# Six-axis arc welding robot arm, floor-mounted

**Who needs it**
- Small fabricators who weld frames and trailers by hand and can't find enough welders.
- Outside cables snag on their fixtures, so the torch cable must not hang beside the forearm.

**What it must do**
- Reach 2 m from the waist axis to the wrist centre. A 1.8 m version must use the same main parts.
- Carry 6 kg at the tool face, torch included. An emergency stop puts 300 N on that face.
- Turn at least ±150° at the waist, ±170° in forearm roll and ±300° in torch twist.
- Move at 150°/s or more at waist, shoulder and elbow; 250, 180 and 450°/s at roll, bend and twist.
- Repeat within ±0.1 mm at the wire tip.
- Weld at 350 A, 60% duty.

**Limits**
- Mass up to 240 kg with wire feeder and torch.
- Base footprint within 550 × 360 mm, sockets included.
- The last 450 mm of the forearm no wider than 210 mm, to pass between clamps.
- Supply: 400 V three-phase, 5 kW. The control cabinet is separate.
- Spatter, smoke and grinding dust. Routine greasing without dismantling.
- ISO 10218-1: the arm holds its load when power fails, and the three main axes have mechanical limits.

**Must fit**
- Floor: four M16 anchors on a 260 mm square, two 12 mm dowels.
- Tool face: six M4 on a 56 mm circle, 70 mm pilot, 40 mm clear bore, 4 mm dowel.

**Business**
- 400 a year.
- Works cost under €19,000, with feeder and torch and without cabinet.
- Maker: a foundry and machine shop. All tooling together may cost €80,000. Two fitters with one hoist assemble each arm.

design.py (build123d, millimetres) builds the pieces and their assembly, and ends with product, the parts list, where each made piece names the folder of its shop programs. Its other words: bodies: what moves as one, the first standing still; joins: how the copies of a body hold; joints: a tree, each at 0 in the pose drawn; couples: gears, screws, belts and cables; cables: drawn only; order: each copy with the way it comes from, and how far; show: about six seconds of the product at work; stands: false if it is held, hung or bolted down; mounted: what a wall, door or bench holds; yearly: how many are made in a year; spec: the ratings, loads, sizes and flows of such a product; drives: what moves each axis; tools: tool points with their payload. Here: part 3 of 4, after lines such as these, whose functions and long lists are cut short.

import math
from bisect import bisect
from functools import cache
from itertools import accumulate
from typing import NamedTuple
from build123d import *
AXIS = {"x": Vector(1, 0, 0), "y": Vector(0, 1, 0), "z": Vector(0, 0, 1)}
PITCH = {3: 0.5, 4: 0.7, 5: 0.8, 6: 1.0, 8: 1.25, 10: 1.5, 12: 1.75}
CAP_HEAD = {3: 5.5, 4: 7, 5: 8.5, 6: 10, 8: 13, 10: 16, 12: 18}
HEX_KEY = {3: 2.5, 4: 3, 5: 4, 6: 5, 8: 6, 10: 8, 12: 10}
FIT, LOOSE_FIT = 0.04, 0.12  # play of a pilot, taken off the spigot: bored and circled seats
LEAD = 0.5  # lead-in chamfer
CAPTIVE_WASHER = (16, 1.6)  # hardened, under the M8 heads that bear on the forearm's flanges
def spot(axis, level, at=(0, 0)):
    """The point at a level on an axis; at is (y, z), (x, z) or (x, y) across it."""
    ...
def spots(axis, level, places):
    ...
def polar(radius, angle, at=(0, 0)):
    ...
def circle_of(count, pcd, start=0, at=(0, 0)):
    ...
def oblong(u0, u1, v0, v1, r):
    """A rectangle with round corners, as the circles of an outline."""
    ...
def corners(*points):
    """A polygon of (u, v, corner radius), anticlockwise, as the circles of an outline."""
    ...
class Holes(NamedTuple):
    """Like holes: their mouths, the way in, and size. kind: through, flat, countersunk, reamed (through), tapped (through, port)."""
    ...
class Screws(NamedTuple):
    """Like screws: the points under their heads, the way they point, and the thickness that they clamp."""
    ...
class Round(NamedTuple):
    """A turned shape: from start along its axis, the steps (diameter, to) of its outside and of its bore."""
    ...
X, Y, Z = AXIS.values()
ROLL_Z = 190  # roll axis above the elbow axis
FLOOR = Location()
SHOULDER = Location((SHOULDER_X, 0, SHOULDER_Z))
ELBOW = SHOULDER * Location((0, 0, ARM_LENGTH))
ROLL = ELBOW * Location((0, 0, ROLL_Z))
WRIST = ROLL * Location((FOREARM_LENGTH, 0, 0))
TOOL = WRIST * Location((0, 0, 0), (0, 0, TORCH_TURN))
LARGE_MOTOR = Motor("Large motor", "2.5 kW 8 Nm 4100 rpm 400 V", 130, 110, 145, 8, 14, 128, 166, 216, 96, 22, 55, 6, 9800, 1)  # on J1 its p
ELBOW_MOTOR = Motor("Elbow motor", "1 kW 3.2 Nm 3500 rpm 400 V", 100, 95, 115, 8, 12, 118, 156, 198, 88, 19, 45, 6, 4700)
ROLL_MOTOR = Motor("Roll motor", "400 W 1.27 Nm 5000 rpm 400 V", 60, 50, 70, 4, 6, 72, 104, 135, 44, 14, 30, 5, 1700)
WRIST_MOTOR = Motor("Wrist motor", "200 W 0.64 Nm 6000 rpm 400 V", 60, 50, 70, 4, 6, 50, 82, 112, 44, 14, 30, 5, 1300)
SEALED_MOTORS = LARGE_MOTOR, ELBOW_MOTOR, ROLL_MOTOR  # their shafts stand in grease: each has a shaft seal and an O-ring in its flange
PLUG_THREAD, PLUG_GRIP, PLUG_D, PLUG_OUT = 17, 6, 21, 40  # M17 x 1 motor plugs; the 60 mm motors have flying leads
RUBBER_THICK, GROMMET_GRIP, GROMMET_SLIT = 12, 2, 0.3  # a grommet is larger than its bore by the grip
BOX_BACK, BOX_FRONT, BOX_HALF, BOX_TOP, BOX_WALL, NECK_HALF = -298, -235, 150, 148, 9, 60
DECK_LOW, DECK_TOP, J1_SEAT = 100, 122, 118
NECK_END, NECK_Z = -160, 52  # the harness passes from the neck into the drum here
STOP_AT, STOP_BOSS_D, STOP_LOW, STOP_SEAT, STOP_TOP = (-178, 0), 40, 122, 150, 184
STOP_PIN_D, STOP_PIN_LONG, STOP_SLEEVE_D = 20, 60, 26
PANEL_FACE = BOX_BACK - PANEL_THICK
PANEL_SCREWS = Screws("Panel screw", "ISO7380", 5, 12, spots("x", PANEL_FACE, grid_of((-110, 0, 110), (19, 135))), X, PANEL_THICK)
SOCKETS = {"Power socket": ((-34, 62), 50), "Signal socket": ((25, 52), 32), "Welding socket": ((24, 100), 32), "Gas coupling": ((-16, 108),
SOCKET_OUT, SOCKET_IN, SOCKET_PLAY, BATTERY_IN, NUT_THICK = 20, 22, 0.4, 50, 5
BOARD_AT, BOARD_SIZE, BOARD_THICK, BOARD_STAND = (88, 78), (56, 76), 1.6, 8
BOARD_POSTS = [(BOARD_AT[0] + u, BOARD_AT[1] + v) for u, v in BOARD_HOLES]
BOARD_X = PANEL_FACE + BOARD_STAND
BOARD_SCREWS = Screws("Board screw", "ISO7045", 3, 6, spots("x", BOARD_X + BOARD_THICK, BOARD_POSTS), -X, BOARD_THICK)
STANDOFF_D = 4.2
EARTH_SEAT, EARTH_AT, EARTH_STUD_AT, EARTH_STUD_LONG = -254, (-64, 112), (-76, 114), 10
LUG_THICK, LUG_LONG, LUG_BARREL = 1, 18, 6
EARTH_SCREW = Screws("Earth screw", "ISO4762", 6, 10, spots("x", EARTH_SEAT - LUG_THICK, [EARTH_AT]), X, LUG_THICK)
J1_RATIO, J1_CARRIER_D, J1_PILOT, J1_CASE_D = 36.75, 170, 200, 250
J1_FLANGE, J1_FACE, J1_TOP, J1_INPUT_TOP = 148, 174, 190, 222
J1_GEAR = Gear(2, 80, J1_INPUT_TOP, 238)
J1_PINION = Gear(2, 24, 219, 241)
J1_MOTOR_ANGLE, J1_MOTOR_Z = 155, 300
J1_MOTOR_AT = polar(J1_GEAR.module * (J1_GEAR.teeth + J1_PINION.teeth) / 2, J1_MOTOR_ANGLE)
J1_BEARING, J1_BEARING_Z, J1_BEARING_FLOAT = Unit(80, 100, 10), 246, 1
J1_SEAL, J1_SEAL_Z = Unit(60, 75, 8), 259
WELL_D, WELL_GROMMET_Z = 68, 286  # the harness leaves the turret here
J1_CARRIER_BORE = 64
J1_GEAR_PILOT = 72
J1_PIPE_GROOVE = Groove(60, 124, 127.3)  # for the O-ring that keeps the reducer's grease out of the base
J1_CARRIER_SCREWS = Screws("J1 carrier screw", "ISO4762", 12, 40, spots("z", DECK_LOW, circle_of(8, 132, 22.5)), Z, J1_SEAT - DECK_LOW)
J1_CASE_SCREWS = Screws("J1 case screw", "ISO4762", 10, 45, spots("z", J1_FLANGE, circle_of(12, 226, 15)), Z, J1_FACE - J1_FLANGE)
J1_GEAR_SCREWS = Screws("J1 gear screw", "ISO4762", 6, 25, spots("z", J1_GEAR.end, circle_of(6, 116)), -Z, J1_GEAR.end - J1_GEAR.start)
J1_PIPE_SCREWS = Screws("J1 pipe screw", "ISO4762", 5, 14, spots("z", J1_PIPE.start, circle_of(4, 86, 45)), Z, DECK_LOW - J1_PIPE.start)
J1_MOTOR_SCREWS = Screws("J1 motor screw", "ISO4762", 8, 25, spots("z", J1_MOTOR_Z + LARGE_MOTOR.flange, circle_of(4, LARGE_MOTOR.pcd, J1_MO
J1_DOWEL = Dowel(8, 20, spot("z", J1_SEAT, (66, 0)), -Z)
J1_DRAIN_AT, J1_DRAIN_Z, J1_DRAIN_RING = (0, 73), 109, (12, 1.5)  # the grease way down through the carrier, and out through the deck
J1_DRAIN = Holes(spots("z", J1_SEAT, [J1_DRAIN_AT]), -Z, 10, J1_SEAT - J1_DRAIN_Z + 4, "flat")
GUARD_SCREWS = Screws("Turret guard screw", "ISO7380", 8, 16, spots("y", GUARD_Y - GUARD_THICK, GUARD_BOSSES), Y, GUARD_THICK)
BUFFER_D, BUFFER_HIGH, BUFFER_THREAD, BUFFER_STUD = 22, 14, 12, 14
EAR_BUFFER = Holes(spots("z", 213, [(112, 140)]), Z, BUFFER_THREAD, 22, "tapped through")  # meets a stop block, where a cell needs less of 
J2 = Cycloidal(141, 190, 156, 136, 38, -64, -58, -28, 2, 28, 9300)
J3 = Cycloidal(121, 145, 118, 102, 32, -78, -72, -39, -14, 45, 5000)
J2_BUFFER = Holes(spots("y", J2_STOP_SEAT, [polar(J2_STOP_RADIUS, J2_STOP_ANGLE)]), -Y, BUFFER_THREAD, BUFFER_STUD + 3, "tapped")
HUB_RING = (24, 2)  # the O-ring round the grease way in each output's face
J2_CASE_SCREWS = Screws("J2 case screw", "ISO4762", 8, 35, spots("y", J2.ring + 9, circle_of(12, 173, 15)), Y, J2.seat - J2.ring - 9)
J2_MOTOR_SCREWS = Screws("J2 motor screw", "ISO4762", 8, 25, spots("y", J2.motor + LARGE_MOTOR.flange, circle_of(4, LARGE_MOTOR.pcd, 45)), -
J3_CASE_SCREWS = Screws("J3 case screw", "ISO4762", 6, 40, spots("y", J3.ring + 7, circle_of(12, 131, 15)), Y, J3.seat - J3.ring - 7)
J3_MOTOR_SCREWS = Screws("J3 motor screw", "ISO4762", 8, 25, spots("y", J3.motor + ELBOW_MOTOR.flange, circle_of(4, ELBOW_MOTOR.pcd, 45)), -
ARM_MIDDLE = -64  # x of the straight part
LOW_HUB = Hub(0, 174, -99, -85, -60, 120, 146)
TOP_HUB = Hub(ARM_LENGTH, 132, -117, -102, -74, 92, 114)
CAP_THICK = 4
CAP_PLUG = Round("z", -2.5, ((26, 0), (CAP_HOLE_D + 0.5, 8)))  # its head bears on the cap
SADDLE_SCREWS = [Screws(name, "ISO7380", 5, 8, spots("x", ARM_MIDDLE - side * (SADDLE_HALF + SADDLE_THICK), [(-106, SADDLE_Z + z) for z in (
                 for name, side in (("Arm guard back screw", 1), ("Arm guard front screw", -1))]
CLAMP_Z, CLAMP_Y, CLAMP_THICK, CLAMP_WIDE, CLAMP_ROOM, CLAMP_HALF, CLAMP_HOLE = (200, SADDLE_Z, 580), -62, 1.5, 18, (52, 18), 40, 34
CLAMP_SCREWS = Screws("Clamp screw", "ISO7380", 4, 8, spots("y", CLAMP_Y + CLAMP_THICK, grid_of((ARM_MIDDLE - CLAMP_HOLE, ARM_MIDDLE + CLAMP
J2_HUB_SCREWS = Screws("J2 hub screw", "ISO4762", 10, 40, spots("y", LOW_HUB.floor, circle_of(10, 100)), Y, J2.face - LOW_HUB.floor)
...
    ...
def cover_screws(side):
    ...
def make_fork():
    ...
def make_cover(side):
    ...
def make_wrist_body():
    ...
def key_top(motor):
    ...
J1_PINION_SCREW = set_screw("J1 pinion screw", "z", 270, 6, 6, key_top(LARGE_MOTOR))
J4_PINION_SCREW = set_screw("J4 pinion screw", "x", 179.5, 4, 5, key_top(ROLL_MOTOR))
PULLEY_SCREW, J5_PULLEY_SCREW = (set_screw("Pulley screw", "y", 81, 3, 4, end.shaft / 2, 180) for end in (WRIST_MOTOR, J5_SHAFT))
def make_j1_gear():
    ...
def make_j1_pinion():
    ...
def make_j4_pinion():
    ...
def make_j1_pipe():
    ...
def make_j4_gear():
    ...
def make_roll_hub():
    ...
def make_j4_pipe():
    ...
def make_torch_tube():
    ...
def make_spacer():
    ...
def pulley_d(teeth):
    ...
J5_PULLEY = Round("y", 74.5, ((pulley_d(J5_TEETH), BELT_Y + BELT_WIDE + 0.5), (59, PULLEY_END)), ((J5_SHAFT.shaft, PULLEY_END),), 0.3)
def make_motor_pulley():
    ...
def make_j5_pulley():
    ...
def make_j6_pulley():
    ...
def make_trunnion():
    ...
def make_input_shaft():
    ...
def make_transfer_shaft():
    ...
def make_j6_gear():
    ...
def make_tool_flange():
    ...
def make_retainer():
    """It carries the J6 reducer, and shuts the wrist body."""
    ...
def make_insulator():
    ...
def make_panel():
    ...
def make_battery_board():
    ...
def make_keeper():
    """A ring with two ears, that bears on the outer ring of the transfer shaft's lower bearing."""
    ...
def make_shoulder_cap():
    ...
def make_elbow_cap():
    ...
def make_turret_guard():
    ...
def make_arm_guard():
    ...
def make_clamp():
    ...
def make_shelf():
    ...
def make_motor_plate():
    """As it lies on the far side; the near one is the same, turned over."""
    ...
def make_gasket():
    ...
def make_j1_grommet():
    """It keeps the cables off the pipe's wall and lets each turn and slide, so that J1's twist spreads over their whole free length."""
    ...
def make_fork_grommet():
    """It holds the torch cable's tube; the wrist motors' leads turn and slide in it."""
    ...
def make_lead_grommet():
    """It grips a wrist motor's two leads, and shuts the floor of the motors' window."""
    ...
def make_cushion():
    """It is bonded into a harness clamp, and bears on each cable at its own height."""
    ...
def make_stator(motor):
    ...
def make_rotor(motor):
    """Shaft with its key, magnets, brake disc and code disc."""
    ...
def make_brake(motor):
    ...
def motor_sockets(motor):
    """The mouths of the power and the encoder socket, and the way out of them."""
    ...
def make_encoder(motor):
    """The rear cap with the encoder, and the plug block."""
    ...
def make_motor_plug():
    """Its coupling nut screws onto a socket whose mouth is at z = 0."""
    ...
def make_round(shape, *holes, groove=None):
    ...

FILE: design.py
def make_j1_reducer():
    d = J1_CARRIER_D
    carrier = Round("z", J1_SEAT, ((d - FIT, 128), (d + 14, 142), (d, 170), (d + 14, 184), (d, 189)), ((J1_CARRIER_BORE, 150), (92.1, 189)))
    case = Round("z", 124, ((J1_PILOT, J1_FLANGE), (J1_CASE_D, J1_FACE), (J1_PILOT - LOOSE_FIT, J1_TOP)), ((d + 0.1, 127.9), (d + 14.1, 142.1), (d + 0.1, 169.9), (d + 14.1, 184.1), (d + 0.1, J1_TOP)))
    sleeve = Round("z", 150.1, ((92, 203), (132, J1_INPUT_TOP), (J1_GEAR_PILOT - FIT, 226)), ((64, 226),))
    grease_way = Holes(J1_DRAIN.at, Z, 8, carrier.end - J1_SEAT)
    return make_round(carrier, J1_CARRIER_SCREWS.tapped, J1_DOWEL.hole(-1), grease_way, groove=(*J1_DRAIN_RING, J1_SEAT, 1, J1_DRAIN_AT)), make_round(case, J1_CASE_SCREWS.clear, groove=(J1_PILOT, 2, J1_FACE, -1)), make_round(sleeve, J1_GEAR_SCREWS.tapped)


def make_cycloidal(unit, motor, case_screws, hub_screws, dowel):
    """Case, output and keyed input gear."""
    d, a, b = unit.output_d, unit.ring + 6, unit.back - 14
    case = Round("y", unit.ring, ((unit.d, unit.seat), (unit.pilot - FIT, unit.back)), ((d + 0.1, a - 0.1), (d + 10.1, a + 10.1), (d + 0.1, b - 0.1), (d + 10.1, b + 10.1), (d + 0.1, unit.back)))
    output = Round("y", unit.face, ((d - FIT, a), (d + 10, a + 10), (d, b), (d + 10, b + 10), (d, unit.back - 1)), ((20, unit.face + 22), (unit.input_d + 6.1, unit.face + 30.2), (unit.input_d + 0.1, unit.back - 1)))
    with BuildPart() as gear:
        turned(Round("y", unit.face + 22.1, ((unit.input_d + 6, unit.face + 30.1), (unit.input_d, unit.motor - 8))))
        bore("y", motor.shaft, unit.motor - 8, unit.motor - motor.reach - 1, lead=LEAD)
        cut_keyway("y", motor, unit.motor - motor.reach - 1, unit.motor - 8)
    return make_round(case, case_screws.sunk(case_screws.at[0].Y - unit.ring), case_screws.clear, groove=(unit.pilot, 2, unit.seat, -1)), make_round(output, hub_screws.tapped, dowel.hole(-1), groove=(*HUB_RING, unit.face, 1)), gear.part


J4_GEAR_THREADS = J4_GEAR_SCREWS.tapped_through(J4_BACK - 0.5 - J4_GEAR.end)


def make_j4_reducer():
    """Circular spline with the bearing's outer ring, flexspline with the inner ring, and the hollow wave generator."""
    case = Round("x", J4_BACK, ((J4_PILOT - FIT, J4_SEAT), (J4_FLANGE_D, J4_FLANGE)), ((62.1, 213), (84, 217), (80.2, 234), (92, 243.9), (116.1, 250.1), (J4_OUTPUT_D + 0.1, J4_FLANGE)), 0.3)
    output = Round("x", 218, ((80, 244), (116, 250), (J4_OUTPUT_D - FIT, J4_FACE)), ((78, 244), (62.1, 252), (47, J4_FACE)), 0.3)
    generator = Round("x", J4_GEAR.end - 5, ((J4_GEAR_PILOT - FIT, J4_GEAR.end), (76, J4_BACK - 0.5), (62, 218), (77.9, 232), (62, 251.9)), ((47, 251.9),), 0.3)
    return make_round(case, J4_CASE_SCREWS.clear, groove=(J4_PILOT, 2, J4_SEAT, 1)), make_round(output, J4_HUB_SCREWS.tapped), make_round(generator, J4_GEAR_THREADS)


def make_j5_reducer():
    case = Round("y", J5_OUTER, ((J5_FLANGE_D, J5_SEAT), (J5_PILOT - FIT, -40)), ((12.1, -65), (56, -62), (52.2, -52), (62, -48.1), (73.1, -44.9), (J5_OUTPUT_D + 0.1, -40)), 0.3)
    output = Round("y", -61.5, ((52, -48), (73, -45), (J5_OUTPUT_D - FIT, J5_FACE)), ((50, -48), (12.1, -42)), 0.3)
    with BuildPart() as generator:
        turned(Round("y", -PULLEY_END, ((J5_SHAFT.shaft, -J5_PULLEY.start), (12, -61), (49.9, -53), (12, -42.1)), lead=0.3))
        block(0, key_top(J5_SHAFT), -PULLEY_END + 1.5, -J5_PULLEY.start - 1.5, -J5_SHAFT.key / 2, J5_SHAFT.key / 2)
    return make_round(case, J5_CASE_SCREWS.clear, groove=(J5_PILOT, 1, J5_SEAT, -1)), make_round(output, J5_OUTPUT_SCREWS.tapped, J5_DOWEL.hole(-1)), generator.part


def make_j6_reducer():
    """Circular spline with the bearing's outer ring, flexspline with the inner ring, and the hollow wave generator."""
    d = J6_OUTPUT_D
    case = Round("z", J6_FACE + 0.5, ((J6_NOSE_D - FIT, WRIST_LOW), (J6_CASE_D - FIT, J6_BACK)), ((d + 0.1, -80.1), (d + 8.1, -75.9), (d + 0.1, -72), (62.2, -65.9), (52.1, J6_BACK)), 0.3)
    output = Round("z", J6_FACE, ((d, -80), (d + 8, -76), (d, J6_OUTPUT_BACK), (62, -66)), ((J6_OUTPUT_BORE, J6_OUTPUT_BACK), (60, -66)), 0.3)
    generator = Round("z", J6_OUTPUT_BACK + 0.1, ((59.9, -66), (52, J6_GEAR.start), (J6_SLEEVE_D, J6_GEAR.end + 1)), ((FLANGE_TUBE_D + 1, J6_GEAR.end + 1),), 0.3)
    return make_round(case, J6_CASE_SCREWS.tapped), make_round(output, J6_FLANGE_SCREWS.tapped, groove=(*FLANGE_RING, J6_FACE, 1)), make_round(generator)


def make_bevel(pin):
    """A stock straight mitre gear; its apex is the origin, its hub toward +z and as wide as its pin is long."""
    m, teeth, cone, hole, hub, back = BEVEL_MODULE, BEVEL_TEETH, math.pi / 4, BEVEL_BORE, pin.length, BEVEL_BACK
    heel = m * teeth / 2 / math.sin(cone)
    toe, virtual = heel - BEVEL_FACE, teeth / math.cos(cone) * m / 2
    on_cone = lambda s, h: (2 * (s * math.sin(cone) + h * math.cos(cone)), s * math.cos(cone) - h * math.sin(cone))
    rim = [on_cone(toe, -1.1 * m), on_cone(toe, m * toe / heel), on_cone(heel, m), on_cone(heel, -1.8 * m)]
    involute = lambda r: math.tan(a := math.acos(min(virtual * math.cos(math.radians(20)) / r, 1))) - a
    flank = [polar(virtual + h, math.degrees((m * math.pi / 4 + BEVEL_PLAY) / virtual - involute(virtual) + involute(virtual + h))) for h in (-1.25 * m, -0.6 * m, 0, 0.6 * m, 1.2 * m)]
    gap = [Vector(d / 2, v * way, z) for way, side in ((1, flank), (-1, flank[::-1])) for u, v in side for d, z in [on_cone(heel, u - virtual)]]
    with BuildPart() as gear:
        spun("z", [(hole, rim[0][1]), *rim, (hub, rim[-1][1]), (hub, back), (hole, back)])
        cutter = Solid.make_loft([Wire.make_polygon([p * k for p in gap]) for k in (toe / heel - 0.05, 1.03)], ruled=True)
        add([Rot(0, 0, (k + 0.5) * 360 / teeth) * cutter for k in range(teeth)], mode=Mode.SUBTRACT)
        drill(pin._replace(at=Z * BEVEL_PIN, way=X).hole(hub + 2))
    return gear.part


def make_belt(motor_x, teeth):
    wheels = [(motor_x, WRIST_MOTOR_Z, pulley_d(MOTOR_TEETH) / 2), (0, 0, pulley_d(teeth) / 2)]
    with BuildPart() as belt:
        slab("y", wheels, -BELT_WIDE / 2, BELT_WIDE / 2, grow=BELT_BACK)
        slab("y", wheels, -BELT_WIDE / 2, BELT_WIDE / 2, mode=Mode.SUBTRACT)
    return belt.part


def make_rings(bearing, split=0.32, floating=False):
    """Inner and outer ring, standing on z = 0."""
    race, w = bearing.bore + split * (bearing.d - bearing.bore), bearing.width
    inside, outside = (((race + play, 0.3 * w - play), (race + 5 + play, 0.7 * w + play)) * floating + ((race + play, w),) for play in (0, 0.1))
    return [make_round(Round("z", 0, inside, ((bearing.bore, w),), 0.3)), make_round(Round("z", 0, ((bearing.d, w),), outside, 0.3))]


def make_seal(seal):
    """A radial lip seal, standing on its back at z = 0."""
    a, b, w = seal
    wall = min((b - a) / 3, 3)
    with BuildPart() as ring:
        spun("z", [(a + wall / 2, 0), (b, 0), (b, w), (b - wall, w), (b - wall, w / 4), (a + 1.2 * wall, w / 4), (a + wall, 0.85 * w), (a, 0.85 * w), (a, 0.6 * w)])
    return ring.part


def make_o_ring(d, cord):
    with BuildPart() as ring:
        Torus((d + cord) / 2, cord / 2)
    return ring.part


def hexagon(flats):
    return polygon(circle_of(6, flats / math.cos(math.pi / 6), 30))


@cache
def make_screw(standard, d, length):
    """The origin is under the head or its captive washer (on top of a countersunk or set screw), the shank toward -z."""
    washer, lift = CAPTIVE_WASHER
    length -= lift * (standard == "DIN6900")
    tip = [(0, -length), (0.78 * d, -length), (d, -length + 0.11 * d)]
    head = {"ISO4762": [(d, 0), (CAP_HEAD[d], 0), (CAP_HEAD[d], 0.9 * d), (0.89 * CAP_HEAD[d], d)],
            "ISO7380": [(d, 0), (min(1.9 * d, d + 6 if d > 6 else d + 4.5), 0), (min(1.9 * d, d + 6 if d > 6 else d + 4.5), 0.1 * d), (1.45 * d, 0.38 * d), (0.8 * d, 0.55 * d)],
            "DIN6900": [(d, 0), (washer, 0), (washer, lift), (CAP_HEAD[d], lift), (CAP_HEAD[d], lift + 0.9 * d), (0.89 * CAP_HEAD[d], lift + d)],
            "ISO7045": [(d, 0), (1.87 * d, 0), (1.87 * d, 0.35 * d), (1.07 * d, 0.8 * d)],
            "ISO10642": [(d, -0.62 * d), (2.24 * d, 0)], "ISO4026": [(d, 0)]}[standard]
    top, key = head[-1][1], {"ISO4762": HEX_KEY[d], "DIN6900": HEX_KEY[d], "ISO4026": d / 2}.get(standard, 0.62 * d)
    with BuildPart() as screw:
        spun("z", [*tip, *head, (0, top)])
        slab("z", hexagon(key), top, top - 0.42 * d, mode=Mode.SUBTRACT)
    return screw.part


@cache
def make_dowel(d, length):
    return make_round(Round("z", 0, ((d, length),), lead=d / 10))


def make_spring_pin(pin):
    return make_round(Round("z", -pin.length / 2, ((pin.d, pin.length / 2),), ((0.4 * pin.d, pin.length / 2),), pin.d / 10))


def make_circlip():
    with BuildPart() as clip:
        with BuildSketch():
            Circle(CLIP_GROOVE.d / 2 + 1.6)
            Circle(CLIP_GROOVE.d / 2, mode=Mode.SUBTRACT)
            Rectangle(CLIP_GROOVE.d, 1.2, align=(Align.MIN, Align.CENTER), mode=Mode.SUBTRACT)
        extrude(amount=1)
    return clip.part


def make_buffer():
    """A stop bolt with its head in a sleeve."""
    with BuildPart() as buffer:
        boss("z", BUFFER_D, 0, BUFFER_HIGH)
        fillet(buffer.edges().sort_by(Axis.Z)[-1], 3)
        boss("z", BUFFER_THREAD, -BUFFER_STUD, 0)
        slab("z", hexagon(HEX_KEY[BUFFER_THREAD]), BUFFER_HIGH, BUFFER_HIGH - 7, mode=Mode.SUBTRACT)
    return buffer.part


def make_stop_sleeve():
    high = STOP_TOP - STOP_SEAT
    return make_round(Round("z", 0, ((STOP_SLEEVE_D, high),), ((STOP_PIN_D - 0.4, high),)))


def make_earth_lug():
    """A ring terminal on z = 0, its barrel toward +x."""
    d = EARTH_SCREW.d
    with BuildPart() as lug:
        slab("z", [(0, 0, d), (LUG_LONG - 6, 0, 2)], 0, LUG_THICK)
        boss("x", LUG_BARREL, LUG_LONG - 8, LUG_LONG, (0, LUG_BARREL / 2))
        bore("z", d + 0.4, 0, LUG_THICK)
    return lug.part


def make_socket(thread, inside):
    """A panel socket; its flange bears on z = 0, its thread points to +z."""
    return make_round(Round("z", -SOCKET_OUT, ((thread + 2, -4), (thread + 10, 0), (thread, 12), (thread - 2, inside)), ((thread - 5, -6),)))


def make_nut(thread, flats, thick):
    with BuildPart() as nut:
        slab("z", hexagon(flats), 0, thick)
        bore("z", thread, 0, thick)
    return nut.part


def make_plug_box():
    near, far = PLUG_BOX_Y
    with BuildPart() as box:
        slab("y", PLUG_BOX, near, far)
        for p in PLUG_BOX_SCREWS.at:
            slab("y", oblong(p.X - 10, p.X + 10, p.Z - 7, p.Z + 7, 3), near - 5, p.Y)
        boss("y", 10, near - 5, near, (-128, 64))
        for at, way, flats in GLANDS.values():
            face = Plane(at, z_dir=way)
            extrude(face * hexagon(flats), GLAND_LONG - 4, way)
            extrude(face * disc(flats - 2), GLAND_LONG, way)
        drill(PLUG_BOX_SCREWS.clear)
    return box.part


FEEDER_MOTOR_AT, FEEDER_KNOB_AT, KNOB_SEAT, FEEDER_FAR, FEEDER_FRONT = (-190, 197), (-168, 11), 219, 46, 28
KNOB_HOLE = Holes(spots("z", KNOB_SEAT, [FEEDER_KNOB_AT]), -Z, 8, 12, "tapped")


def make_feeder():
    """Four-roll wire feeder: housing, round motor and torch socket; its insulating foot; and its pressure knob."""
    with BuildPart() as foot:
        slab("z", FEEDER_FOOT, SHELF_TOP, FEEDER_FOOT_TOP)
        drill(FEEDER_SCREWS.tapped)
    with BuildPart() as feeder:
        slab("y", corners((-186, 136, 8), (4, 136, 6), (4, 213, 8), (-186, 217, 8)), -36, FEEDER_FAR)
        slab("y", oblong(-118, -6, 146, 205, 6), -40, -36)
        spun("y", [(0, -43), (86, -43), (100, -38), (100, -8), (0, -8)], FEEDER_MOTOR_AT)
        boss("z", 26, 210, KNOB_SEAT, FEEDER_KNOB_AT)
        spun("x", [(0, 4), (44, 4), (44, 14), (34, 16), (34, FEEDER_FRONT), (0, FEEDER_FRONT)], (0, ROLL_Z))
        boss("x", 18, -206, -186, (12, ROLL_Z))
        slab("z", FEEDER_FOOT, SHELF_TOP, FEEDER_FOOT_TOP, mode=Mode.SUBTRACT)
        drill(KNOB_HOLE)
    with BuildPart() as knob:
        spun("z", [(0, KNOB_SEAT - 10), (8, KNOB_SEAT - 10), (8, KNOB_SEAT), (24, KNOB_SEAT), (24, 261), (20, 263), (0, 263)], FEEDER_KNOB_AT)
    return feeder.part, foot.part, knob.part


def neck_frame(along):
    """The plane square to the neck at a distance past its bend."""
    a = math.radians(NECK_ANGLE)
    way = Vector(-math.sin(a), 0, -math.cos(a))
    return Plane(Vector(NECK_RADIUS * (math.cos(a) - 1), 0, NECK_BEND_Z - NECK_RADIUS * math.sin(a)) + way * along, x_dir=Y, z_dir=way)


NECK_STRAIGHT, NECK_RING, NOZZLE_END = 106, (74, 98), 168
NECK_RING_D = 23
NECK_RING_HOLES = [Holes(spots("z", 90, [polar(NECK_RING_D / 2, a)]), -Vector(polar(1, a)), 4, 2, "flat") for a in (135, 215)]


def make_torch():
    """Collision sensor, rotary cable coupling, boot, torch body, neck, clamp ring, gas nozzle and contact tip."""
    (low, high), top = SWIVEL_COLLAR, INSULATOR.start + SENSOR_SPIGOT
    with BuildPart() as sensor:
        turned(Round("z", SENSOR_LOW, ((SENSOR_D, SENSOR_FLANGE), (104, INSULATOR.start), (HOLLOW_D - FIT, top)), ((10, low - 0.1), (SWIVEL_D + 4.1, high + 0.1), (SWIVEL_D + 0.1, top)), 0.8))
        drill(SENSOR_SCREWS.clear, SENSOR_FLUTES, SENSOR_LAMP, SENSOR_DOWEL.hole(-1))
    swivel = Round("z", low, ((SWIVEL_D + 4, high), (SWIVEL_D, top)), ((10, top - 15), (22, top)))
    with BuildPart() as boot:
        spun("z", [(45, BOOT_LOW), (52, BOOT_LOW), (62, -203), (62, -190), (82, -175), (89, -170), (89, SENSOR_LOW), (80, SENSOR_LOW), (80, -169), (54, -188), (45, -200)])
    with BuildPart() as holder:
        spun("z", [(NECK_D, NECK_TOP), (31, NECK_TOP), (33, NECK_TOP + 4), (45, -226), (45, SENSOR_LOW), (10, SENSOR_LOW), (10, NECK_TOP + 20), (NECK_D, NECK_TOP + 20)])
        drill(TORCH_CLAMP_HOLE)
    with BuildPart() as neck:
        with BuildLine():
            straight = Line((0, 0, NECK_TOP + 20), (0, 0, NECK_BEND_Z))
            TangentArc(straight @ 1, neck_frame(0).origin, tangent=-Z)
            Line(neck_frame(0).origin, neck_frame(NECK_STRAIGHT + 20).origin)
        with BuildSketch(Plane.XY.offset(NECK_TOP + 20)):
            Circle(NECK_D / 2)
            Circle(3, mode=Mode.SUBTRACT)
        sweep()
    ring = Round("z", NECK_RING[0], ((NECK_RING_D, NECK_RING[1]),), ((NECK_D, NECK_RING[1]),), 1)
    with BuildPart() as nozzle:
        spun("z", [(NECK_D, NECK_RING[1]), (21, NECK_RING[1]), (21, 148), (16, NOZZLE_END), (13, NOZZLE_END), (NECK_D, 146)])
    with BuildPart() as tip:
        spun("z", [(0, NECK_STRAIGHT + 12), (6, NECK_STRAIGHT + 12), (6, NECK_STRAIGHT + 20), (9, NECK_STRAIGHT + 20), (8, 162), (5, NOZZLE_END), (1.2, NOZZLE_END), (1.2, NOZZLE_END + 15), (0, NOZZLE_END + 15)])
    return sensor.part, make_round(swivel), boot.part, holder.part, neck.part, make_round(ring, *NECK_RING_HOLES), nozzle.part, tip.part


def make_sensor_lamp():
    with BuildPart() as lamp:
        boss("z", SENSOR_LAMP.d, -SENSOR_LAMP.depth, 1.5)
        fillet(lamp.edges().sort_by(Axis.Z)[-1], 1.4)
    return lamp.part


# ================================================================ places


def stand(axis, level, at=(0, 0), way=1):
    """For a piece that stands on its own z = 0."""
    return Plane(spot(axis, level, at), z_dir=AXIS[axis] * way).location


def facing(origin, z, x):
    return Plane(origin, x_dir=x, z_dir=z).location


def in_mesh(axis, gear, pinion, at):
    """A pinion's place, turned so that its teeth fall between the gear's."""
    angle = math.degrees(math.atan2(at[1], at[0]))
    turn = (angle + 180 + 180 / pinion.teeth + angle * gear.teeth / pinion.teeth) % (360 / pinion.teeth)
    return Location(spot(axis, 0, at), AXIS[axis], turn)


def fitted(screws, frame):
    return [frame * Plane(p, z_dir=-screws.way).location * make_screw(screws.standard, screws.d, screws.length) for p in screws.at]


def pinned(dowel, frame):
    return frame * Plane(dowel.at + dowel.way * dowel.length / 2, z_dir=-dowel.way).location * make_dowel(dowel.d, dowel.length)


def cross_pinned(pin, frame):
    return frame * Plane(pin.at, z_dir=pin.way).location * make_spring_pin(pin)


def in_face(d, cord, face):
    """An O-ring in the middle of its groove; face is what it seals against, with z into the groove."""
    return d, cord, face * Pos(0, 0, face_groove(d, cord)[1] / 2)


def in_hole(hole, frame):
    return frame * Plane(hole.at[0], z_dir=-hole.way).location


def plugged(ports, frame):
    return [frame * Plane(port.at[0], z_dir=-port.way).location * make_screw("ISO4026", 8, 8) for port in ports]


J1_PINION_PLACE = in_mesh("z", J1_GEAR, J1_PINION, J1_MOTOR_AT)
J4_PINION_PLACE = ROLL * in_mesh("x", J4_GEAR, J4_PINION, J4_MOTOR_AT)
NEAR_SIDE = Location((2 * MOTORS_X, 0, 0), (0, 0, 180))  # turns the far drive of the wrist into the near one
J6_PULLEY_PLACE = WRIST * Location((J6_MOTOR_X, 0, WRIST_MOTOR_Z))
J5_PULLEY_PLACE = WRIST * NEAR_SIDE * Location((J6_MOTOR_X, 0, WRIST_MOTOR_Z))
J5_INPUT = WRIST * Rot(180, 0, 0)
TRANSFER = WRIST * Pos(0, TRANSFER_Y)
J6_INPUT = WRIST * Rot(0, 180 / BEVEL_TEETH, 0)
GROMMET_X = NECK_END + 2
EARTH_LUGS = facing(spot("x", EARTH_SEAT, EARTH_AT), -X, -Z), facing(spot("x", BOX_BACK, EARTH_STUD_AT), X, Y), ELBOW * facing(spot("y", ELBOW_WEB_Y[1], ELBOW_EARTH_AT), Y, -X)
MOTORS = {
    "J1": (LARGE_MOTOR, facing(spot("z", J1_MOTOR_Z, J1_MOTOR_AT), -Z, polar(1, J1_MOTOR_ANGLE + 90))),
    "J2": (LARGE_MOTOR, SHOULDER * facing((0, J2.motor, 0), -Y, -X)),
    "J3": (ELBOW_MOTOR, ELBOW * facing((0, J3.motor, 0), -Y, -X)),
    "J4": (ROLL_MOTOR, ROLL * facing(spot("x", J4_MOTOR_X, J4_MOTOR_AT), X, Y)),
    "J5": (WRIST_MOTOR, J5_PULLEY_PLACE * facing((0, WRIST_MOTOR_Y, 0), Y, -Z)),
    "J6": (WRIST_MOTOR, J6_PULLEY_PLACE * facing((0, WRIST_MOTOR_Y, 0), Y, -Z)),
}
ROTORS = {
    "J1": J1_PINION_PLACE * facing((0, 0, J1_MOTOR_Z), -Z, X),
    "J2": SHOULDER * facing((0, J2.motor, 0), -Y, X),
    "J3": ELBOW * facing((0, J3.motor, 0), -Y, X),
    "J4": J4_PINION_PLACE * facing((J4_MOTOR_X, 0, 0), X, Y),
    "J5": J5_PULLEY_PLACE * facing((0, WRIST_MOTOR_Y, 0), Y, X),
    "J6": J6_PULLEY_PLACE * facing((0, WRIST_MOTOR_Y, 0), Y, X),
}
MOTOR_PLUGS = {(joint, k): MOTORS[joint][1] * Plane(mouth, z_dir=way).location for joint in ("J1", "J2", "J3") for mouths, way in [motor_sockets(MOTORS[joint][0])] for k, mouth in enumerate(mouths)}
O_RINGS = {  # bore, cord, place
    "J1 drain ring": in_face(*J1_DRAIN_RING, stand("z", J1_SEAT, J1_DRAIN_AT)),
    "J1 pipe ring": (J1_PIPE_GROOVE.d, 2.5, stand("z", (J1_PIPE_GROOVE.start + J1_PIPE_GROOVE.end) / 2)),
    "J2 hub ring": in_face(*HUB_RING, SHOULDER * stand("y", J2.face)),
    "J3 hub ring": in_face(*HUB_RING, ELBOW * stand("y", J3.face)),
    "Flange ring": in_face(*FLANGE_RING, TOOL * stand("z", J6_FACE)),
    "J1 case ring": in_face(J1_PILOT, 2, stand("z", J1_FACE, way=-1)),
    "J2 case ring": in_face(J2.pilot, 2, SHOULDER * stand("y", J2.seat, way=-1)),
    "J3 case ring": in_face(J3.pilot, 2, ELBOW * stand("y", J3.seat, way=-1)),
    "J4 case ring": in_face(J4_PILOT, 2, ROLL * stand("x", J4_SEAT)),
    "J5 case ring": in_face(J5_PILOT, 1, WRIST * stand("y", J5_SEAT, way=-1)),
    **{f"{joint} motor ring": in_face(MOTORS[joint][0].pilot, 1.5, MOTORS[joint][1] * Rot(180, 0, 0)) for joint in ("J1", "J2", "J3", "J4")},
}


def ringed(name):
    d, cord, place = O_RINGS[name]
    return place * make_o_ring(d, cord)


def socket_at(name):
    at, thread = SOCKETS[name]
    return stand("x", PANEL_FACE, at) * make_socket(thread, BATTERY_IN if name == "Battery holder" else SOCKET_IN)


def nut_at(name):
    at, thread = SOCKETS[name]
    return stand("x", BOX_BACK, at) * make_nut(thread, thread + 6, NUT_THICK)


if __name__ == "__main__":
    stator, rotor, brake, encoder = ({joint: cache_of(MOTORS[joint][0]) for joint in MOTORS} for cache_of in map(cache, (make_stator, make_rotor, make_brake, make_encoder)))
    j1_carrier, j1_case, j1_sleeve = make_j1_reducer()
    j2_case, j2_output, j2_input = make_cycloidal(J2, LARGE_MOTOR, J2_CASE_SCREWS, J2_HUB_SCREWS, J2_DOWEL)
    j3_case, j3_output, j3_input = make_cycloidal(J3, ELBOW_MOTOR, J3_CASE_SCREWS, J3_HUB_SCREWS, J3_DOWEL)
    j4_case, j4_output, j4_generator = make_j4_reducer()
    j5_case, j5_output, j5_generator = make_j5_reducer()
    j1_rings = make_rings(J1_BEARING, floating=True)
    support_rings, input_rings, low_rings, top_rings = map(make_rings, (SUPPORT_BEARING, INPUT_BEARING, LOW_BEARING, TOP_BEARING))

    j6_case, j6_output, j6_generator = make_j6_reducer()
    feeder, feeder_foot, feeder_knob = make_feeder()
    sensor, swivel, boot, torch_body, neck, neck_ring, nozzle, contact_tip = make_torch()
    buffer, clamp, gasket, motor_plate, motor_pulley = make_buffer(), make_clamp(), make_gasket(), make_motor_plate(), make_motor_pulley()
    standoff = make_round(Round("z", 0, ((STANDOFF_D, BOARD_STAND),), ((3, BOARD_STAND),), 0.1))
    j1_grommet, cushion, earth_lug = make_j1_grommet(), make_cushion(), make_earth_lug()
    fork_grommet, lead_grommet, motor_plug, insert, cap_plug = make_fork_grommet(), make_lead_grommet(), make_motor_plug(), make_round(INSERT), make_round(CAP_PLUG)
    on_neck = TOOL * neck_frame(0).location

    assembly = Compound(children=[
        FLOOR * make_base(),  # Base-1
        stand("z", STOP_TOP - STOP_PIN_LONG, STOP_AT) * make_dowel(STOP_PIN_D, STOP_PIN_LONG),  # J1 stop pin-1
        stand("z", STOP_SEAT, STOP_AT) * make_stop_sleeve(),  # J1 stop sleeve-1
        *plugged(BASE_PORTS, FLOOR),  # Grease plug
        FLOOR * make_panel(),  # Connector plate-1
        *fitted(PANEL_SCREWS, FLOOR),  # Panel screw
        socket_at("Power socket"),  # Power socket-1
        nut_at("Power socket"),  # Power socket nut-1
        socket_at("Signal socket"),  # Signal socket-1
        nut_at("Signal socket"),  # Signal socket nut-1
        socket_at("Welding socket"),  # Welding socket-1
        nut_at("Welding socket"),  # Welding socket nut-1
        socket_at("Gas coupling"),  # Gas coupling-1
        nut_at("Gas coupling"),  # Gas coupling nut-1
        socket_at("Battery holder"),  # Battery holder-1
        nut_at("Battery holder"),  # Battery holder nut-1
        *[stand("x", PANEL_FACE, at) * standoff for at in BOARD_POSTS],  # Standoff
        across("x", BOARD_X, BOARD_AT).location * make_battery_board(),  # Battery board-1
        *fitted(BOARD_SCREWS, FLOOR),  # Board screw
        *[place * earth_lug for place in EARTH_LUGS],  # Earth terminal
        *fitted(EARTH_SCREW, FLOOR),  # Earth screw
        stand("x", PANEL_FACE, EARTH_STUD_AT) * make_dowel(EARTH_SCREW.d, EARTH_STUD_LONG),  # Earth stud-1
        stand("x", BOX_BACK + LUG_THICK, EARTH_STUD_AT) * make_nut(EARTH_SCREW.d, 10, 5.2),  # Earth nut-1
        *[place * j1_grommet for place in (facing((GROMMET_X, 0, NECK_Z), X, -Z), stand("z", WELL_GROMMET_Z))],  # J1 grommet

        FLOOR * j1_carrier,  # J1 reducer carrier-1
        FLOOR * j1_case,  # J1 reducer case-1
        FLOOR * j1_sleeve,  # J1 reducer input-1
        ringed("J1 case ring"),  # J1 case ring-1
        ringed("J1 drain ring"),  # J1 drain ring-1
        pinned(J1_DOWEL, FLOOR),  # J1 dowel-1
        *fitted(J1_CARRIER_SCREWS, FLOOR),  # J1 carrier screw
        *fitted(J1_CASE_SCREWS, FLOOR),  # J1 case screw
        FLOOR * make_j1_pipe(),  # J1 cable pipe-1
        ringed("J1 pipe ring"),  # J1 pipe ring-1
        *fitted(J1_PIPE_SCREWS, FLOOR),  # J1 pipe screw
        FLOOR * make_j1_gear(),  # J1 centre gear-1
        *fitted(J1_GEAR_SCREWS, FLOOR),  # J1 gear screw
        stand("z", J1_BEARING_Z) * j1_rings[0],  # J1 bearing inner ring-1
        stand("z", J1_BEARING_Z) * j1_rings[1],  # J1 bearing outer ring-1
        stand("z", J1_SEAL_Z + J1_SEAL.width, way=-1) * make_seal(J1_SEAL),  # J1 pipe seal-1
        J1_PINION_PLACE * make_j1_pinion(),  # J1 pinion-1
        *fitted(J1_PINION_SCREW, J1_PINION_PLACE),  # J1 pinion screw
        *[MOTORS[joint][1] * stator[joint] for joint in ("J1", "J2")],  # Large motor stator
        *[ROTORS[joint] * rotor[joint] for joint in ("J1", "J2")],  # Large motor rotor
        *[MOTORS[joint][1] * brake[joint] for joint in ("J1", "J2")],  # Large motor brake
        *[MOTORS[joint][1] * encoder[joint] for joint in ("J1", "J2")],  # Large motor encoder
        ringed("J1 motor ring"),  # J1 motor ring-1
        *[place * motor_plug for place in MOTOR_PLUGS.values()],  # Motor plug
        *fitted(J1_MOTOR_SCREWS, FLOOR),  # J1 motor screw
        FLOOR * make_turret(),  # Turret-1
        FLOOR * make_turret_guard(),  # Turret guard-1
        *fitted(GUARD_SCREWS, FLOOR),  # Turret guard screw
        Plane(EAR_BUFFER.at[0], z_dir=-Z).location * buffer,  # Buffer-1
        *plugged(TURRET_PORTS, FLOOR),  # Grease plug

        SHOULDER * j2_case,  # J2 reducer case-1
        SHOULDER * j2_output,  # J2 reducer output-1
        SHOULDER * j2_input,  # J2 reducer input-1
        ringed("J2 case ring"),  # J2 case ring-1
        ringed("J2 hub ring"),  # J2 hub ring-1
        ringed("J2 motor ring"),  # J2 motor ring-1
        *fitted(J2_CASE_SCREWS, SHOULDER),  # J2 case screw
        *fitted(J2_MOTOR_SCREWS, SHOULDER),  # J2 motor screw
        SHOULDER * make_lower_arm(),  # Lower arm-1
        pinned(J2_DOWEL, SHOULDER),  # J2 dowel-1
        *fitted(J2_HUB_SCREWS, SHOULDER),  # J2 hub screw
        SHOULDER * make_shoulder_cap(),  # Shoulder cap-1
        *fitted(J2_CAP_SCREWS, SHOULDER),  # Shoulder cap screw
        SHOULDER * make_arm_guard(),  # Arm guard-1
        *fitted(SADDLE_SCREWS[0], SHOULDER),  # Arm guard back screw
        *fitted(SADDLE_SCREWS[1], SHOULDER),  # Arm guard front screw
        *[SHOULDER * Pos(ARM_MIDDLE, CLAMP_Y, z) * clamp for z in CLAMP_Z],  # Harness clamp
        *[SHOULDER * Pos(ARM_MIDDLE, CLAMP_Y, z - RUBBER_THICK / 2) * cushion for z in CLAMP_Z],  # Clamp cushion
        *fitted(CLAMP_SCREWS, SHOULDER),  # Clamp screw
        *plugged(ARM_PORTS, SHOULDER),  # Grease plug

        pinned(J3_DOWEL, ELBOW),  # J3 dowel-1
        *fitted(J3_HUB_SCREWS, ELBOW),  # J3 hub screw
        ELBOW * make_elbow_cap(),  # Elbow cap-1
        *fitted(J3_CAP_SCREWS, ELBOW),  # Elbow cap screw
        *[SHOULDER * stand("y", hub.outer - CAP_THICK, (0, hub.z)) * cap_plug for hub in (LOW_HUB, TOP_HUB)],  # Cap plug
        ELBOW * j3_case,  # J3 reducer case-1
        ELBOW * j3_output,  # J3 reducer output-1
        ELBOW * j3_input,  # J3 reducer input-1
        ringed("J3 case ring"),  # J3 case ring-1
        ringed("J3 hub ring"),  # J3 hub ring-1
        *fitted(J3_CASE_SCREWS, ELBOW),  # J3 case screw
        MOTORS["J3"][1] * stator["J3"],  # Elbow motor stator-1
        ROTORS["J3"] * rotor["J3"],  # Elbow motor rotor-1
        MOTORS["J3"][1] * brake["J3"],  # Elbow motor brake-1
        MOTORS["J3"][1] * encoder["J3"],  # Elbow motor encoder-1
        ringed("J3 motor ring"),  # J3 motor ring-1
        *fitted(J3_MOTOR_SCREWS, ELBOW),  # J3 motor screw
        ELBOW * make_elbow_housing(),  # Elbow housing-1
        *[ELBOW * Plane(p, z_dir=-Y).location * buffer for p in ELBOW_BUFFERS.at],  # Buffer
        in_hole(J2_BUFFER, SHOULDER) * buffer,  # Buffer-4
        *fitted(ELBOW_EARTH_SCREW, ELBOW),  # Elbow earth screw
        *plugged(ELBOW_PORTS, ELBOW),  # Grease plug
        ELBOW * make_shelf(),  # Feeder shelf-1
        *fitted(SHELF_SCREWS[0], ELBOW),  # Shelf near screw
        *fitted(SHELF_SCREWS[1], ELBOW),  # Shelf far screw
        ELBOW * feeder,  # Wire feeder-1
        ELBOW * feeder_foot,  # Wire feeder foot-1
        ELBOW * feeder_knob,  # Wire feeder knob-1
        *fitted(FEEDER_SCREWS, ELBOW),  # Feeder screw
        ELBOW * make_plug_box(),  # Plug box-1
        *fitted(PLUG_BOX_SCREWS, ELBOW),  # Plug box screw

        ROLL * j4_case,  # J4 reducer case-1
        ROLL * j4_output,  # J4 reducer output-1
        ROLL * j4_generator,  # J4 wave generator-1
        ringed("J4 case ring"),  # J4 case ring-1
        *fitted(J4_CASE_SCREWS, ROLL),  # J4 case screw
        ROLL * make_j4_gear(),  # J4 gear-1
        *fitted(J4_GEAR_SCREWS, ROLL),  # J4 gear screw
        ROLL * make_gear_case(),  # J4 gear case-1
        *plugged(GEAR_CASE_PORTS, ROLL),  # Grease plug
        *fitted(GEAR_CASE_SCREWS, ROLL),  # Gear case screw
        J4_PINION_PLACE * make_j4_pinion(),  # J4 pinion-1
        *fitted(J4_PINION_SCREW, J4_PINION_PLACE),  # J4 pinion screw
        MOTORS["J4"][1] * stator["J4"],  # Roll motor stator-1
        ROTORS["J4"] * rotor["J4"],  # Roll motor rotor-1
        MOTORS["J4"][1] * brake["J4"],  # Roll motor brake-1
        MOTORS["J4"][1] * encoder["J4"],  # Roll motor encoder-1
        ringed("J4 motor ring"),  # J4 motor ring-1
        *fitted(J4_MOTOR_SCREWS, ROLL),  # J4 motor screw
        ROLL * stand("x", J4_WALL - J4_PIPE_SEAL.width) * make_seal(J4_PIPE_SEAL),  # J4 pipe seal-1
        ROLL * stand("x", BARREL_FRONT - 1, way=-1) * make_seal(J4_FRONT_SEAL),  # J4 hub seal-1
        ROLL * make_roll_hub(),  # Roll hub-1
        *fitted(J4_HUB_SCREWS, ROLL),  # J4 hub screw
        ROLL * make_j4_pipe(),  # J4 cable pipe-1
        pinned(SPACER_DOWEL, ROLL),  # Flange dowel-1
        ROLL * make_spacer(),  # Forearm spacer-1
        *fitted(SPACER_SCREWS, ROLL),  # Spacer screw
        pinned(FORK_DOWEL, ROLL),  # Flange dowel-2
        *fitted(FORK_SCREWS, ROLL),  # Fork screw

        WRIST * make_fork(),  # Fork-1
        *[frame * across("x", x).location * fork_grommet for frame, x in ((WRIST, FORK_GROMMET_X), (ROLL, SPACER_GROMMET_X))],  # Fork grommet
        ROLL * make_torch_tube(),  # Torch cable tube-1
        *[place * Pos(0, -LEAD_HOLE_Y, -MOTOR_WINDOW_HALF - RUBBER_THICK) * lead_grommet for place in (J5_PULLEY_PLACE, J6_PULLEY_PLACE)],  # Lead grommet
        *[WRIST * Pos(0, side * (FORK_SIDE + GASKET_GAP / 2), 0) * gasket for side in (-1, 1)],  # Cover gasket
        WRIST * make_cover(-1),  # Near cover-1
        WRIST * make_cover(1),  # Far cover-1
        *fitted(cover_screws(-1), WRIST),  # Near cover screw
        *fitted(cover_screws(1), WRIST),  # Far cover screw
        *[place * motor_plate for place in (WRIST * NEAR_SIDE, WRIST)],  # Motor plate
        *fitted(PLATE_SCREWS[0], WRIST),  # J5 plate screw
        *fitted(PLATE_SCREWS[1], WRIST),  # J6 plate screw
        *[MOTORS[joint][1] * stator[joint] for joint in ("J5", "J6")],  # Wrist motor stator
        *[ROTORS[joint] * rotor[joint] for joint in ("J5", "J6")],  # Wrist motor rotor
        *[MOTORS[joint][1] * brake[joint] for joint in ("J5", "J6")],  # Wrist motor brake
        *[MOTORS[joint][1] * encoder[joint] for joint in ("J5", "J6")],  # Wrist motor encoder
        *fitted(WRIST_MOTOR_SCREWS[0], WRIST),  # J5 motor screw
        *fitted(WRIST_MOTOR_SCREWS[1], WRIST),  # J6 motor screw
        *[place * motor_pulley for place in (J5_PULLEY_PLACE, J6_PULLEY_PLACE)],  # Motor pulley
        *[fitted(screw, place)[0] for screw, place in ((PULLEY_SCREW, J5_PULLEY_PLACE), (PULLEY_SCREW, J6_PULLEY_PLACE), (J5_PULLEY_SCREW, J5_INPUT))],  # Pulley screw
        WRIST * Pos(0, -BELT_Y - BELT_WIDE / 2, 0) * make_belt(J5_MOTOR_X, J5_TEETH),  # J5 belt-1
        WRIST * Pos(0, BELT_Y + BELT_WIDE / 2, 0) * make_belt(J6_MOTOR_X, J6_TEETH),  # J6 belt-1
        J5_INPUT * make_j5_pulley(),  # J5 pulley-1
        WRIST * j5_case,  # J5 reducer case-1
        WRIST * j5_output,  # J5 reducer output-1
        WRIST * j5_generator,  # J5 wave generator-1
        ringed("J5 case ring"),  # J5 case ring-1
        *fitted(J5_CASE_SCREWS, WRIST),  # J5 case screw
        *fitted(J5_OUTPUT_SCREWS, WRIST),  # J5 output screw

        WRIST * make_wrist_body(),  # Wrist body-1
        pinned(J5_DOWEL, WRIST),  # J5 dowel-1
        *plugged(WRIST_PORTS, WRIST),  # Grease plug
        WRIST * make_trunnion(),  # Trunnion-1
        *fitted(TRUNNION_SCREWS, WRIST),  # Trunnion screw
        WRIST * stand("y", PRONG_INNER) * support_rings[0],  # Support bearing inner ring-1
        WRIST * stand("y", PRONG_INNER) * support_rings[1],  # Support bearing outer ring-1
        WRIST * stand("y", INPUT_BEARING_Y) * input_rings[0],  # Input bearing inner ring-1
        WRIST * stand("y", INPUT_BEARING_Y) * input_rings[1],  # Input bearing outer ring-1
        J6_INPUT * make_input_shaft(),  # J6 input shaft-1
        J6_INPUT * make_j6_pulley(),  # J6 pulley-1
        cross_pinned(PULLEY_PIN, J6_INPUT),  # J6 pulley pin-1
        J6_INPUT * facing((0, TRANSFER_Y, 0), Y, X) * make_bevel(PINION_PIN),  # Bevel pinion-1
        cross_pinned(PINION_PIN, J6_INPUT),  # Bevel pinion pin-1
        TRANSFER * facing((0, 0, 0), -Z, Y) * make_bevel(WHEEL_PIN),  # Bevel wheel-1
        cross_pinned(WHEEL_PIN, TRANSFER),  # Bevel wheel pin-1
        TRANSFER * make_transfer_shaft(),  # Transfer shaft-1
        TRANSFER * stand("z", GEAR_ROOM_TOP) * low_rings[0],  # Lower bearing inner ring-1
        TRANSFER * stand("z", GEAR_ROOM_TOP) * low_rings[1],  # Lower bearing outer ring-1
        TRANSFER * Pos(0, 0, GEAR_ROOM_TOP - KEEPER_THICK) * make_keeper(),  # Bearing keeper-1
        TRANSFER * stand("z", CLIP_Z) * make_circlip(),  # Circlip-1
        TRANSFER * stand("z", TOP_BEARING_Z) * top_rings[0],  # Upper bearing inner ring-1
        TRANSFER * stand("z", TOP_BEARING_Z) * top_rings[1],  # Upper bearing outer ring-1
        *fitted(KEEPER_SCREWS, WRIST),  # Keeper screw
        WRIST * stand("z", GEAR_ROOM_TOP + J6_TOP_SEAL.width, way=-1) * make_seal(J6_TOP_SEAL),  # J6 upper seal-1
        WRIST * make_j6_gear(),  # J6 gear-1
        WRIST * j6_case,  # J6 reducer case-1
        TOOL * j6_output,  # J6 reducer output-1
        WRIST * j6_generator,  # J6 wave generator-1
        *fitted(J6_CASE_SCREWS, WRIST),  # J6 case screw
        WRIST * make_retainer(),  # Bearing retainer-1
        *fitted(RETAINER_SCREWS, WRIST),  # Retainer screw
        TOOL * make_tool_flange(),  # Tool flange-1
        *fitted(J6_FLANGE_SCREWS, TOOL),  # J6 flange screw
        ringed("Flange ring"),  # Flange ring-1
        pinned(TOOL_DOWEL, TOOL),  # Tool dowel-1
        TOOL * make_insulator(),  # Torch insulator-1
        *[TOOL * Pos(p) * insert for p in INSERT_HOLES.reversed().at],  # Sensor insert
        pinned(SENSOR_DOWEL, TOOL),  # Tool dowel-2
        *fitted(INSULATOR_SCREWS, TOOL),  # Insulator screw
        TOOL * sensor,  # Collision sensor-1
        TOOL * swivel,  # Torch swivel-1
        in_hole(SENSOR_LAMP, TOOL) * make_sensor_lamp(),  # Sensor lamp-1
        *fitted(SENSOR_SCREWS, TOOL),  # Sensor screw
        TOOL * boot,  # Sensor boot-1
        TOOL * torch_body,  # Torch body-1
        in_hole(TORCH_CLAMP_HOLE, TOOL) * make_screw("ISO4026", TORCH_CLAMP_HOLE.d, TORCH_CLAMP_HOLE.depth),  # Torch clamp screw-1
        TOOL * neck,  # Torch neck-1
        on_neck * neck_ring,  # Neck ring-1
        *[in_hole(hole, on_neck) * make_screw("ISO4026", hole.d, hole.depth) for hole in NECK_RING_HOLES],  # Neck ring screw
        on_neck * nozzle,  # Gas nozzle-1
        on_neck * contact_tip,  # Contact tip-1
    ])

# ================================================================ product

WHITE, BLACK_PAINT, BRIGHT = "#e4e5e9 paint", "#1b1514 paint", "steel"
SCREW_COAT = "zinc flake steel"  # ISO 10683; hardened screws are not electroplated
# The aluminium castings come from the foundry hardened to T6, and screws in or on them are tightened to 2.8 Nm (M4), 6 (M5), 10 (M6) and 24.5 (M8)
ALL_SCREWS = [  # cap screws are class 12.9, button heads 10.9, and all are set with threadlocker; the standard's name says neither
    PANEL_SCREWS, BOARD_SCREWS, EARTH_SCREW, J1_CARRIER_SCREWS, J1_CASE_SCREWS, J1_GEAR_SCREWS, J1_PIPE_SCREWS, J1_MOTOR_SCREWS, J1_PINION_SCREW, GUARD_SCREWS, J2_CASE_SCREWS, J2_MOTOR_SCREWS,
    J2_HUB_SCREWS, J2_CAP_SCREWS, *SADDLE_SCREWS, CLAMP_SCREWS, J3_HUB_SCREWS, J3_CAP_SCREWS, J3_CASE_SCREWS, J3_MOTOR_SCREWS, ELBOW_EARTH_SCREW, *SHELF_SCREWS, FEEDER_SCREWS, PLUG_BOX_SCREWS,
    J4_CASE_SCREWS, J4_GEAR_SCREWS, GEAR_CASE_SCREWS, J4_PINION_SCREW, J4_MOTOR_SCREWS, J4_HUB_SCREWS, cover_screws(-1), cover_screws(1), *PLATE_SCREWS,
    *WRIST_MOTOR_SCREWS, PULLEY_SCREW, J5_CASE_SCREWS, J5_OUTPUT_SCREWS, TRUNNION_SCREWS, KEEPER_SCREWS, J6_CASE_SCREWS, J6_FLANGE_SCREWS, RETAINER_SCREWS,
    INSULATOR_SCREWS, SENSOR_SCREWS,
]
MOTOR_COPY = {"J1": 1, "J2": 2, "J3": 1, "J4": 1, "J5": 1, "J6": 2}


def listed(vector):
    return [round(v, 3) + 0 for v in vector]


def world(frame, point=(0, 0, 0)):
    return listed((frame * Location(Vector(point))).position)


def heading(frame, way):
    return listed(((frame * Location(Vector(way))).position - frame.position).normalized())


def copies(*things):
    """The names of copies: of each set of Screws, or of a piece that is there once."""
    return [name for t in things for name in ([f"{t.name}-{k + 1}" for k in range(len(t.at))] if isinstance(t, Screws) else [t if t.rpartition("-")[2].isdigit() else t + "-1"])]


def plugs(ports):
    return [f"Grease plug-{PORTS.index(port) + 1}" for port in ports]


def motor_plugs(joint):
    return [f"Motor plug-{k + 1}" for k, (on, _) in enumerate(MOTOR_PLUGS) if on == joint]


def motor_parts(joint, parts=("stator", "brake", "encoder")):
    return [f"{MOTORS[joint][0].name} {part}-{MOTOR_COPY[joint]}" for part in parts]


def rotor_of(joint):
    return motor_parts(joint, ["rotor"])[0]


def made(folder, material, finish):
    return {"folder": folder, "material": material, "finish": finish}


def thread(male, d, pitch, start, end):
    return {"male": male, "d": d, "pitch": pitch, "from": listed(start), "to": listed(end)}


def bought(name, finish, grams, *tapped, material="steel"):
    threads = [thread(False, h.d, PITCH[h.d], p, p + h.way * h.depth) for h in tapped for p in h.at]
    return {"bought": name, "finish": finish, "material": material, "grams": round(grams, 1), **({"threads": threads} if threads else {})}


def bearing(piece, name, grams):
    return {f"{piece} {ring} ring": {"bought": name} if grams is None else bought(name, BRIGHT, grams * share) for ring, share in (("inner", 0.45), ("outer", 0.55))}


def socket_threads(motor):
    mouths, way = motor_sockets(motor)
    return {"threads": [thread(True, PLUG_THREAD, 1, mouth, mouth - way * (PLUG_GRIP + 2)) for mouth in mouths]} if motor.frame >= 100 else {}


def lip_seal(seal):
    return bought("radial shaft seal {} x {} x {}, NBR".format(*seal), "black rubber", seal.d * seal.width / 25, material="rubber NBR")


J1_REDUCER = f"hollow cycloidal reducer size 100C, {J1_RATIO}:1, 980 Nm, with main bearings and seal"
J2_REDUCER = f"cycloidal reducer size 80, {J2.ratio}:1, 784 Nm, 1960 Nm peak, with main bearings and seal"
J3_REDUCER = f"cycloidal reducer size 33, {J3.ratio}:1, 330 Nm, with main bearings and seal"
J4_REDUCER = f"hollow strain wave reducer size 32, {J4_RATIO}:1, 99 Nm, with crossed roller bearing"
J5_REDUCER = f"sealed strain wave reducer size 20, {J5_RATIO}:1, 44 Nm, with crossed roller bearing"
J6_REDUCER = f"flat hollow strain wave reducer size 25, large bore, {J6_RATIO}:1, 22 Nm, 47 Nm peak, with crossed roller bearing and seal"
TORCH = "through-arm MIG torch 350 A at 60% duty, 22 degree neck, with collision sensor and endless swivel"
FEEDER = "four-roll MIG feeder 24 V 80 W with gas valve and insulating foot"
SOCKET_NAMES = {"Power socket": "panel socket M50, 42 poles 500 V 16 A and earth, keyed, with cable clamp", "Signal socket": "panel socket M32, 48 poles 50 V, shielded and keyed, with cable clamp", "Welding socket": "insulated welding panel socket M32, 350 A, for 70 mm2, with cable clamp",
                "Gas coupling": "bulkhead gas coupling for 6 mm hose", "Battery holder": "screw-cap panel battery holder with 3.6 V lithium primary cell"}
CHAMPAGNE = "#ddd8c4 metal"

PIECES = {
    "Base": made("base", "ductile iron", WHITE),
    "Connector plate": made("connector_plate", "mild steel S235", WHITE),
    "Battery board": made("battery_board", "FR4", "green"),
    "J1 cable pipe": made("j1_pipe", "steel C45", "blackened steel"),
    "J1 centre gear": made("j1_gear", "alloy steel 42CrMo4", BRIGHT),
    "J1 pinion": made("j1_pinion", "case-hardening steel 16MnCr5", BRIGHT),
    "Turret": made("turret", "ductile iron", WHITE),
    "Turret guard": made("turret_guard", "mild steel S235", WHITE),
    "Lower arm": made("lower_arm", "ductile iron", WHITE),
    "Shoulder cap": made("shoulder_cap", "aluminium 6061-T6", WHITE),
    "Elbow cap": made("elbow_cap", "aluminium 6061-T6", WHITE),
    "Arm guard": made("arm_guard", "mild steel S235", WHITE),
    "Harness clamp": made("harness_clamp", "mild steel S235", "zinc steel"),
    "Clamp cushion": made("clamp_cushion", "rubber NBR", "black rubber"),
    "J1 grommet": made("j1_grommet", "rubber NBR", "black rubber"),
    "Fork grommet": made("fork_grommet", "rubber NBR", "black rubber"),
    "Lead grommet": made("lead_grommet", "rubber NBR", "black rubber"),
    "Torch cable tube": made("torch_cable_tube", "acetal (POM)", "black plastic"),
    "Bearing keeper": made("bearing_keeper", "mild steel S235", "blackened steel"),
    "Elbow housing": made("elbow_housing", "aluminium A356", WHITE),
    "Feeder shelf": made("feeder_shelf", "mild steel S235", BLACK_PAINT),
    "J4 gear case": made("j4_gear_case", "aluminium A356", WHITE),
    "J4 gear": made("j4_gear", "alloy steel 42CrMo4", BRIGHT),
    "J4 pinion": made("j4_pinion", "case-hardening steel 16MnCr5", BRIGHT),
    "Roll hub": made("roll_hub", "steel C45", WHITE),
    "J4 cable pipe": made("j4_pipe", "steel C45", "blackened steel"),
    "Forearm spacer": made("forearm_spacer", "aluminium A356", WHITE),
    "Fork": made("fork", "aluminium A356", WHITE),
    "Near cover": made("near_cover", "aluminium A356", WHITE),
    "Far cover": made("far_cover", "aluminium A356", WHITE),
    "Cover gasket": made("cover_gasket", "rubber NBR", "#c9cacd rubber"),
    "Motor plate": made("motor_plate", "aluminium 6061-T6", "anodised aluminium"),
    "Motor pulley": made("motor_pulley", "aluminium 6061-T6", "anodised aluminium"),
    "J5 pulley": made("j5_pulley", "aluminium 6061-T6", "anodised aluminium"),

    "J6 pulley": made("j6_pulley", "aluminium 6061-T6", "anodised aluminium"),
    "Wrist body": made("wrist_body", "aluminium A356", WHITE),
    "Trunnion": made("trunnion", "steel C45", "blackened steel"),
    "J6 input shaft": made("j6_input_shaft", "alloy steel 42CrMo4", BRIGHT),
    "Transfer shaft": made("transfer_shaft", "case-hardening steel 16MnCr5", BRIGHT),
    "J6 gear": made("j6_gear", "alloy steel 42CrMo4", BRIGHT),
    "Tool flange": made("tool_flange", "alloy steel 42CrMo4", "blackened steel"),
    "Bearing retainer": made("bearing_retainer", "aluminium 6061-T6", "anodised aluminium"),
    "Torch insulator": made("torch_insulator", "phenolic laminate", "black plastic"),

    **{f"{m.name} {part}": bought(f"AC servo motor {m.rating}, {m.frame} mm frame, with 24 V brake and absolute encoder" + (", oil-tight flange with shaft seal" if m in SEALED_MOTORS else ""), finish, m.grams * share)
       | (socket_threads(m) if part == "encoder" else {})
       for m in (LARGE_MOTOR, ELBOW_MOTOR, ROLL_MOTOR, WRIST_MOTOR) for part, finish, share in (("stator", BLACK_PAINT, 0.55), ("rotor", BRIGHT, 0.22), ("brake", BLACK_PAINT, 0.16), ("encoder", BLACK_PAINT, 0.07))},
    "J1 reducer carrier": bought(J1_REDUCER, BRIGHT, 10200, J1_CARRIER_SCREWS.tapped),
    "J1 reducer case": bought(J1_REDUCER, "blackened steel", 6900),
    "J1 reducer input": bought(J1_REDUCER, BRIGHT, 2600, J1_GEAR_SCREWS.tapped),
    **{f"{joint} reducer {part}": bought(name, finish, unit.grams * share, *tapped) for joint, name, unit, hub in (("J2", J2_REDUCER, J2, J2_HUB_SCREWS), ("J3", J3_REDUCER, J3, J3_HUB_SCREWS))
       for part, finish, share, tapped in (("case", "#141414 paint", 0.37, []), ("output", BRIGHT, 0.59, [hub.tapped]), ("input", BRIGHT, 0.04, []))},
    "J4 reducer case": bought(J4_REDUCER, "blackened steel", 1600),
    "J4 reducer output": bought(J4_REDUCER, BRIGHT, 1100, J4_HUB_SCREWS.tapped),
    "J4 wave generator": bought(J4_REDUCER, BRIGHT, 700, J4_GEAR_THREADS),
    "J5 reducer case": bought(J5_REDUCER, "blackened steel", 560),
    "J5 reducer output": bought(J5_REDUCER, BRIGHT, 420, J5_OUTPUT_SCREWS.tapped),
    "J5 wave generator": bought(J5_REDUCER, BRIGHT, 140),
    "J6 reducer case": bought(J6_REDUCER, "blackened steel", 490, J6_CASE_SCREWS.tapped),
    "J6 reducer output": bought(J6_REDUCER, BRIGHT, 230, J6_FLANGE_SCREWS.tapped),
    "J6 wave generator": bought(J6_REDUCER, BRIGHT, 100),
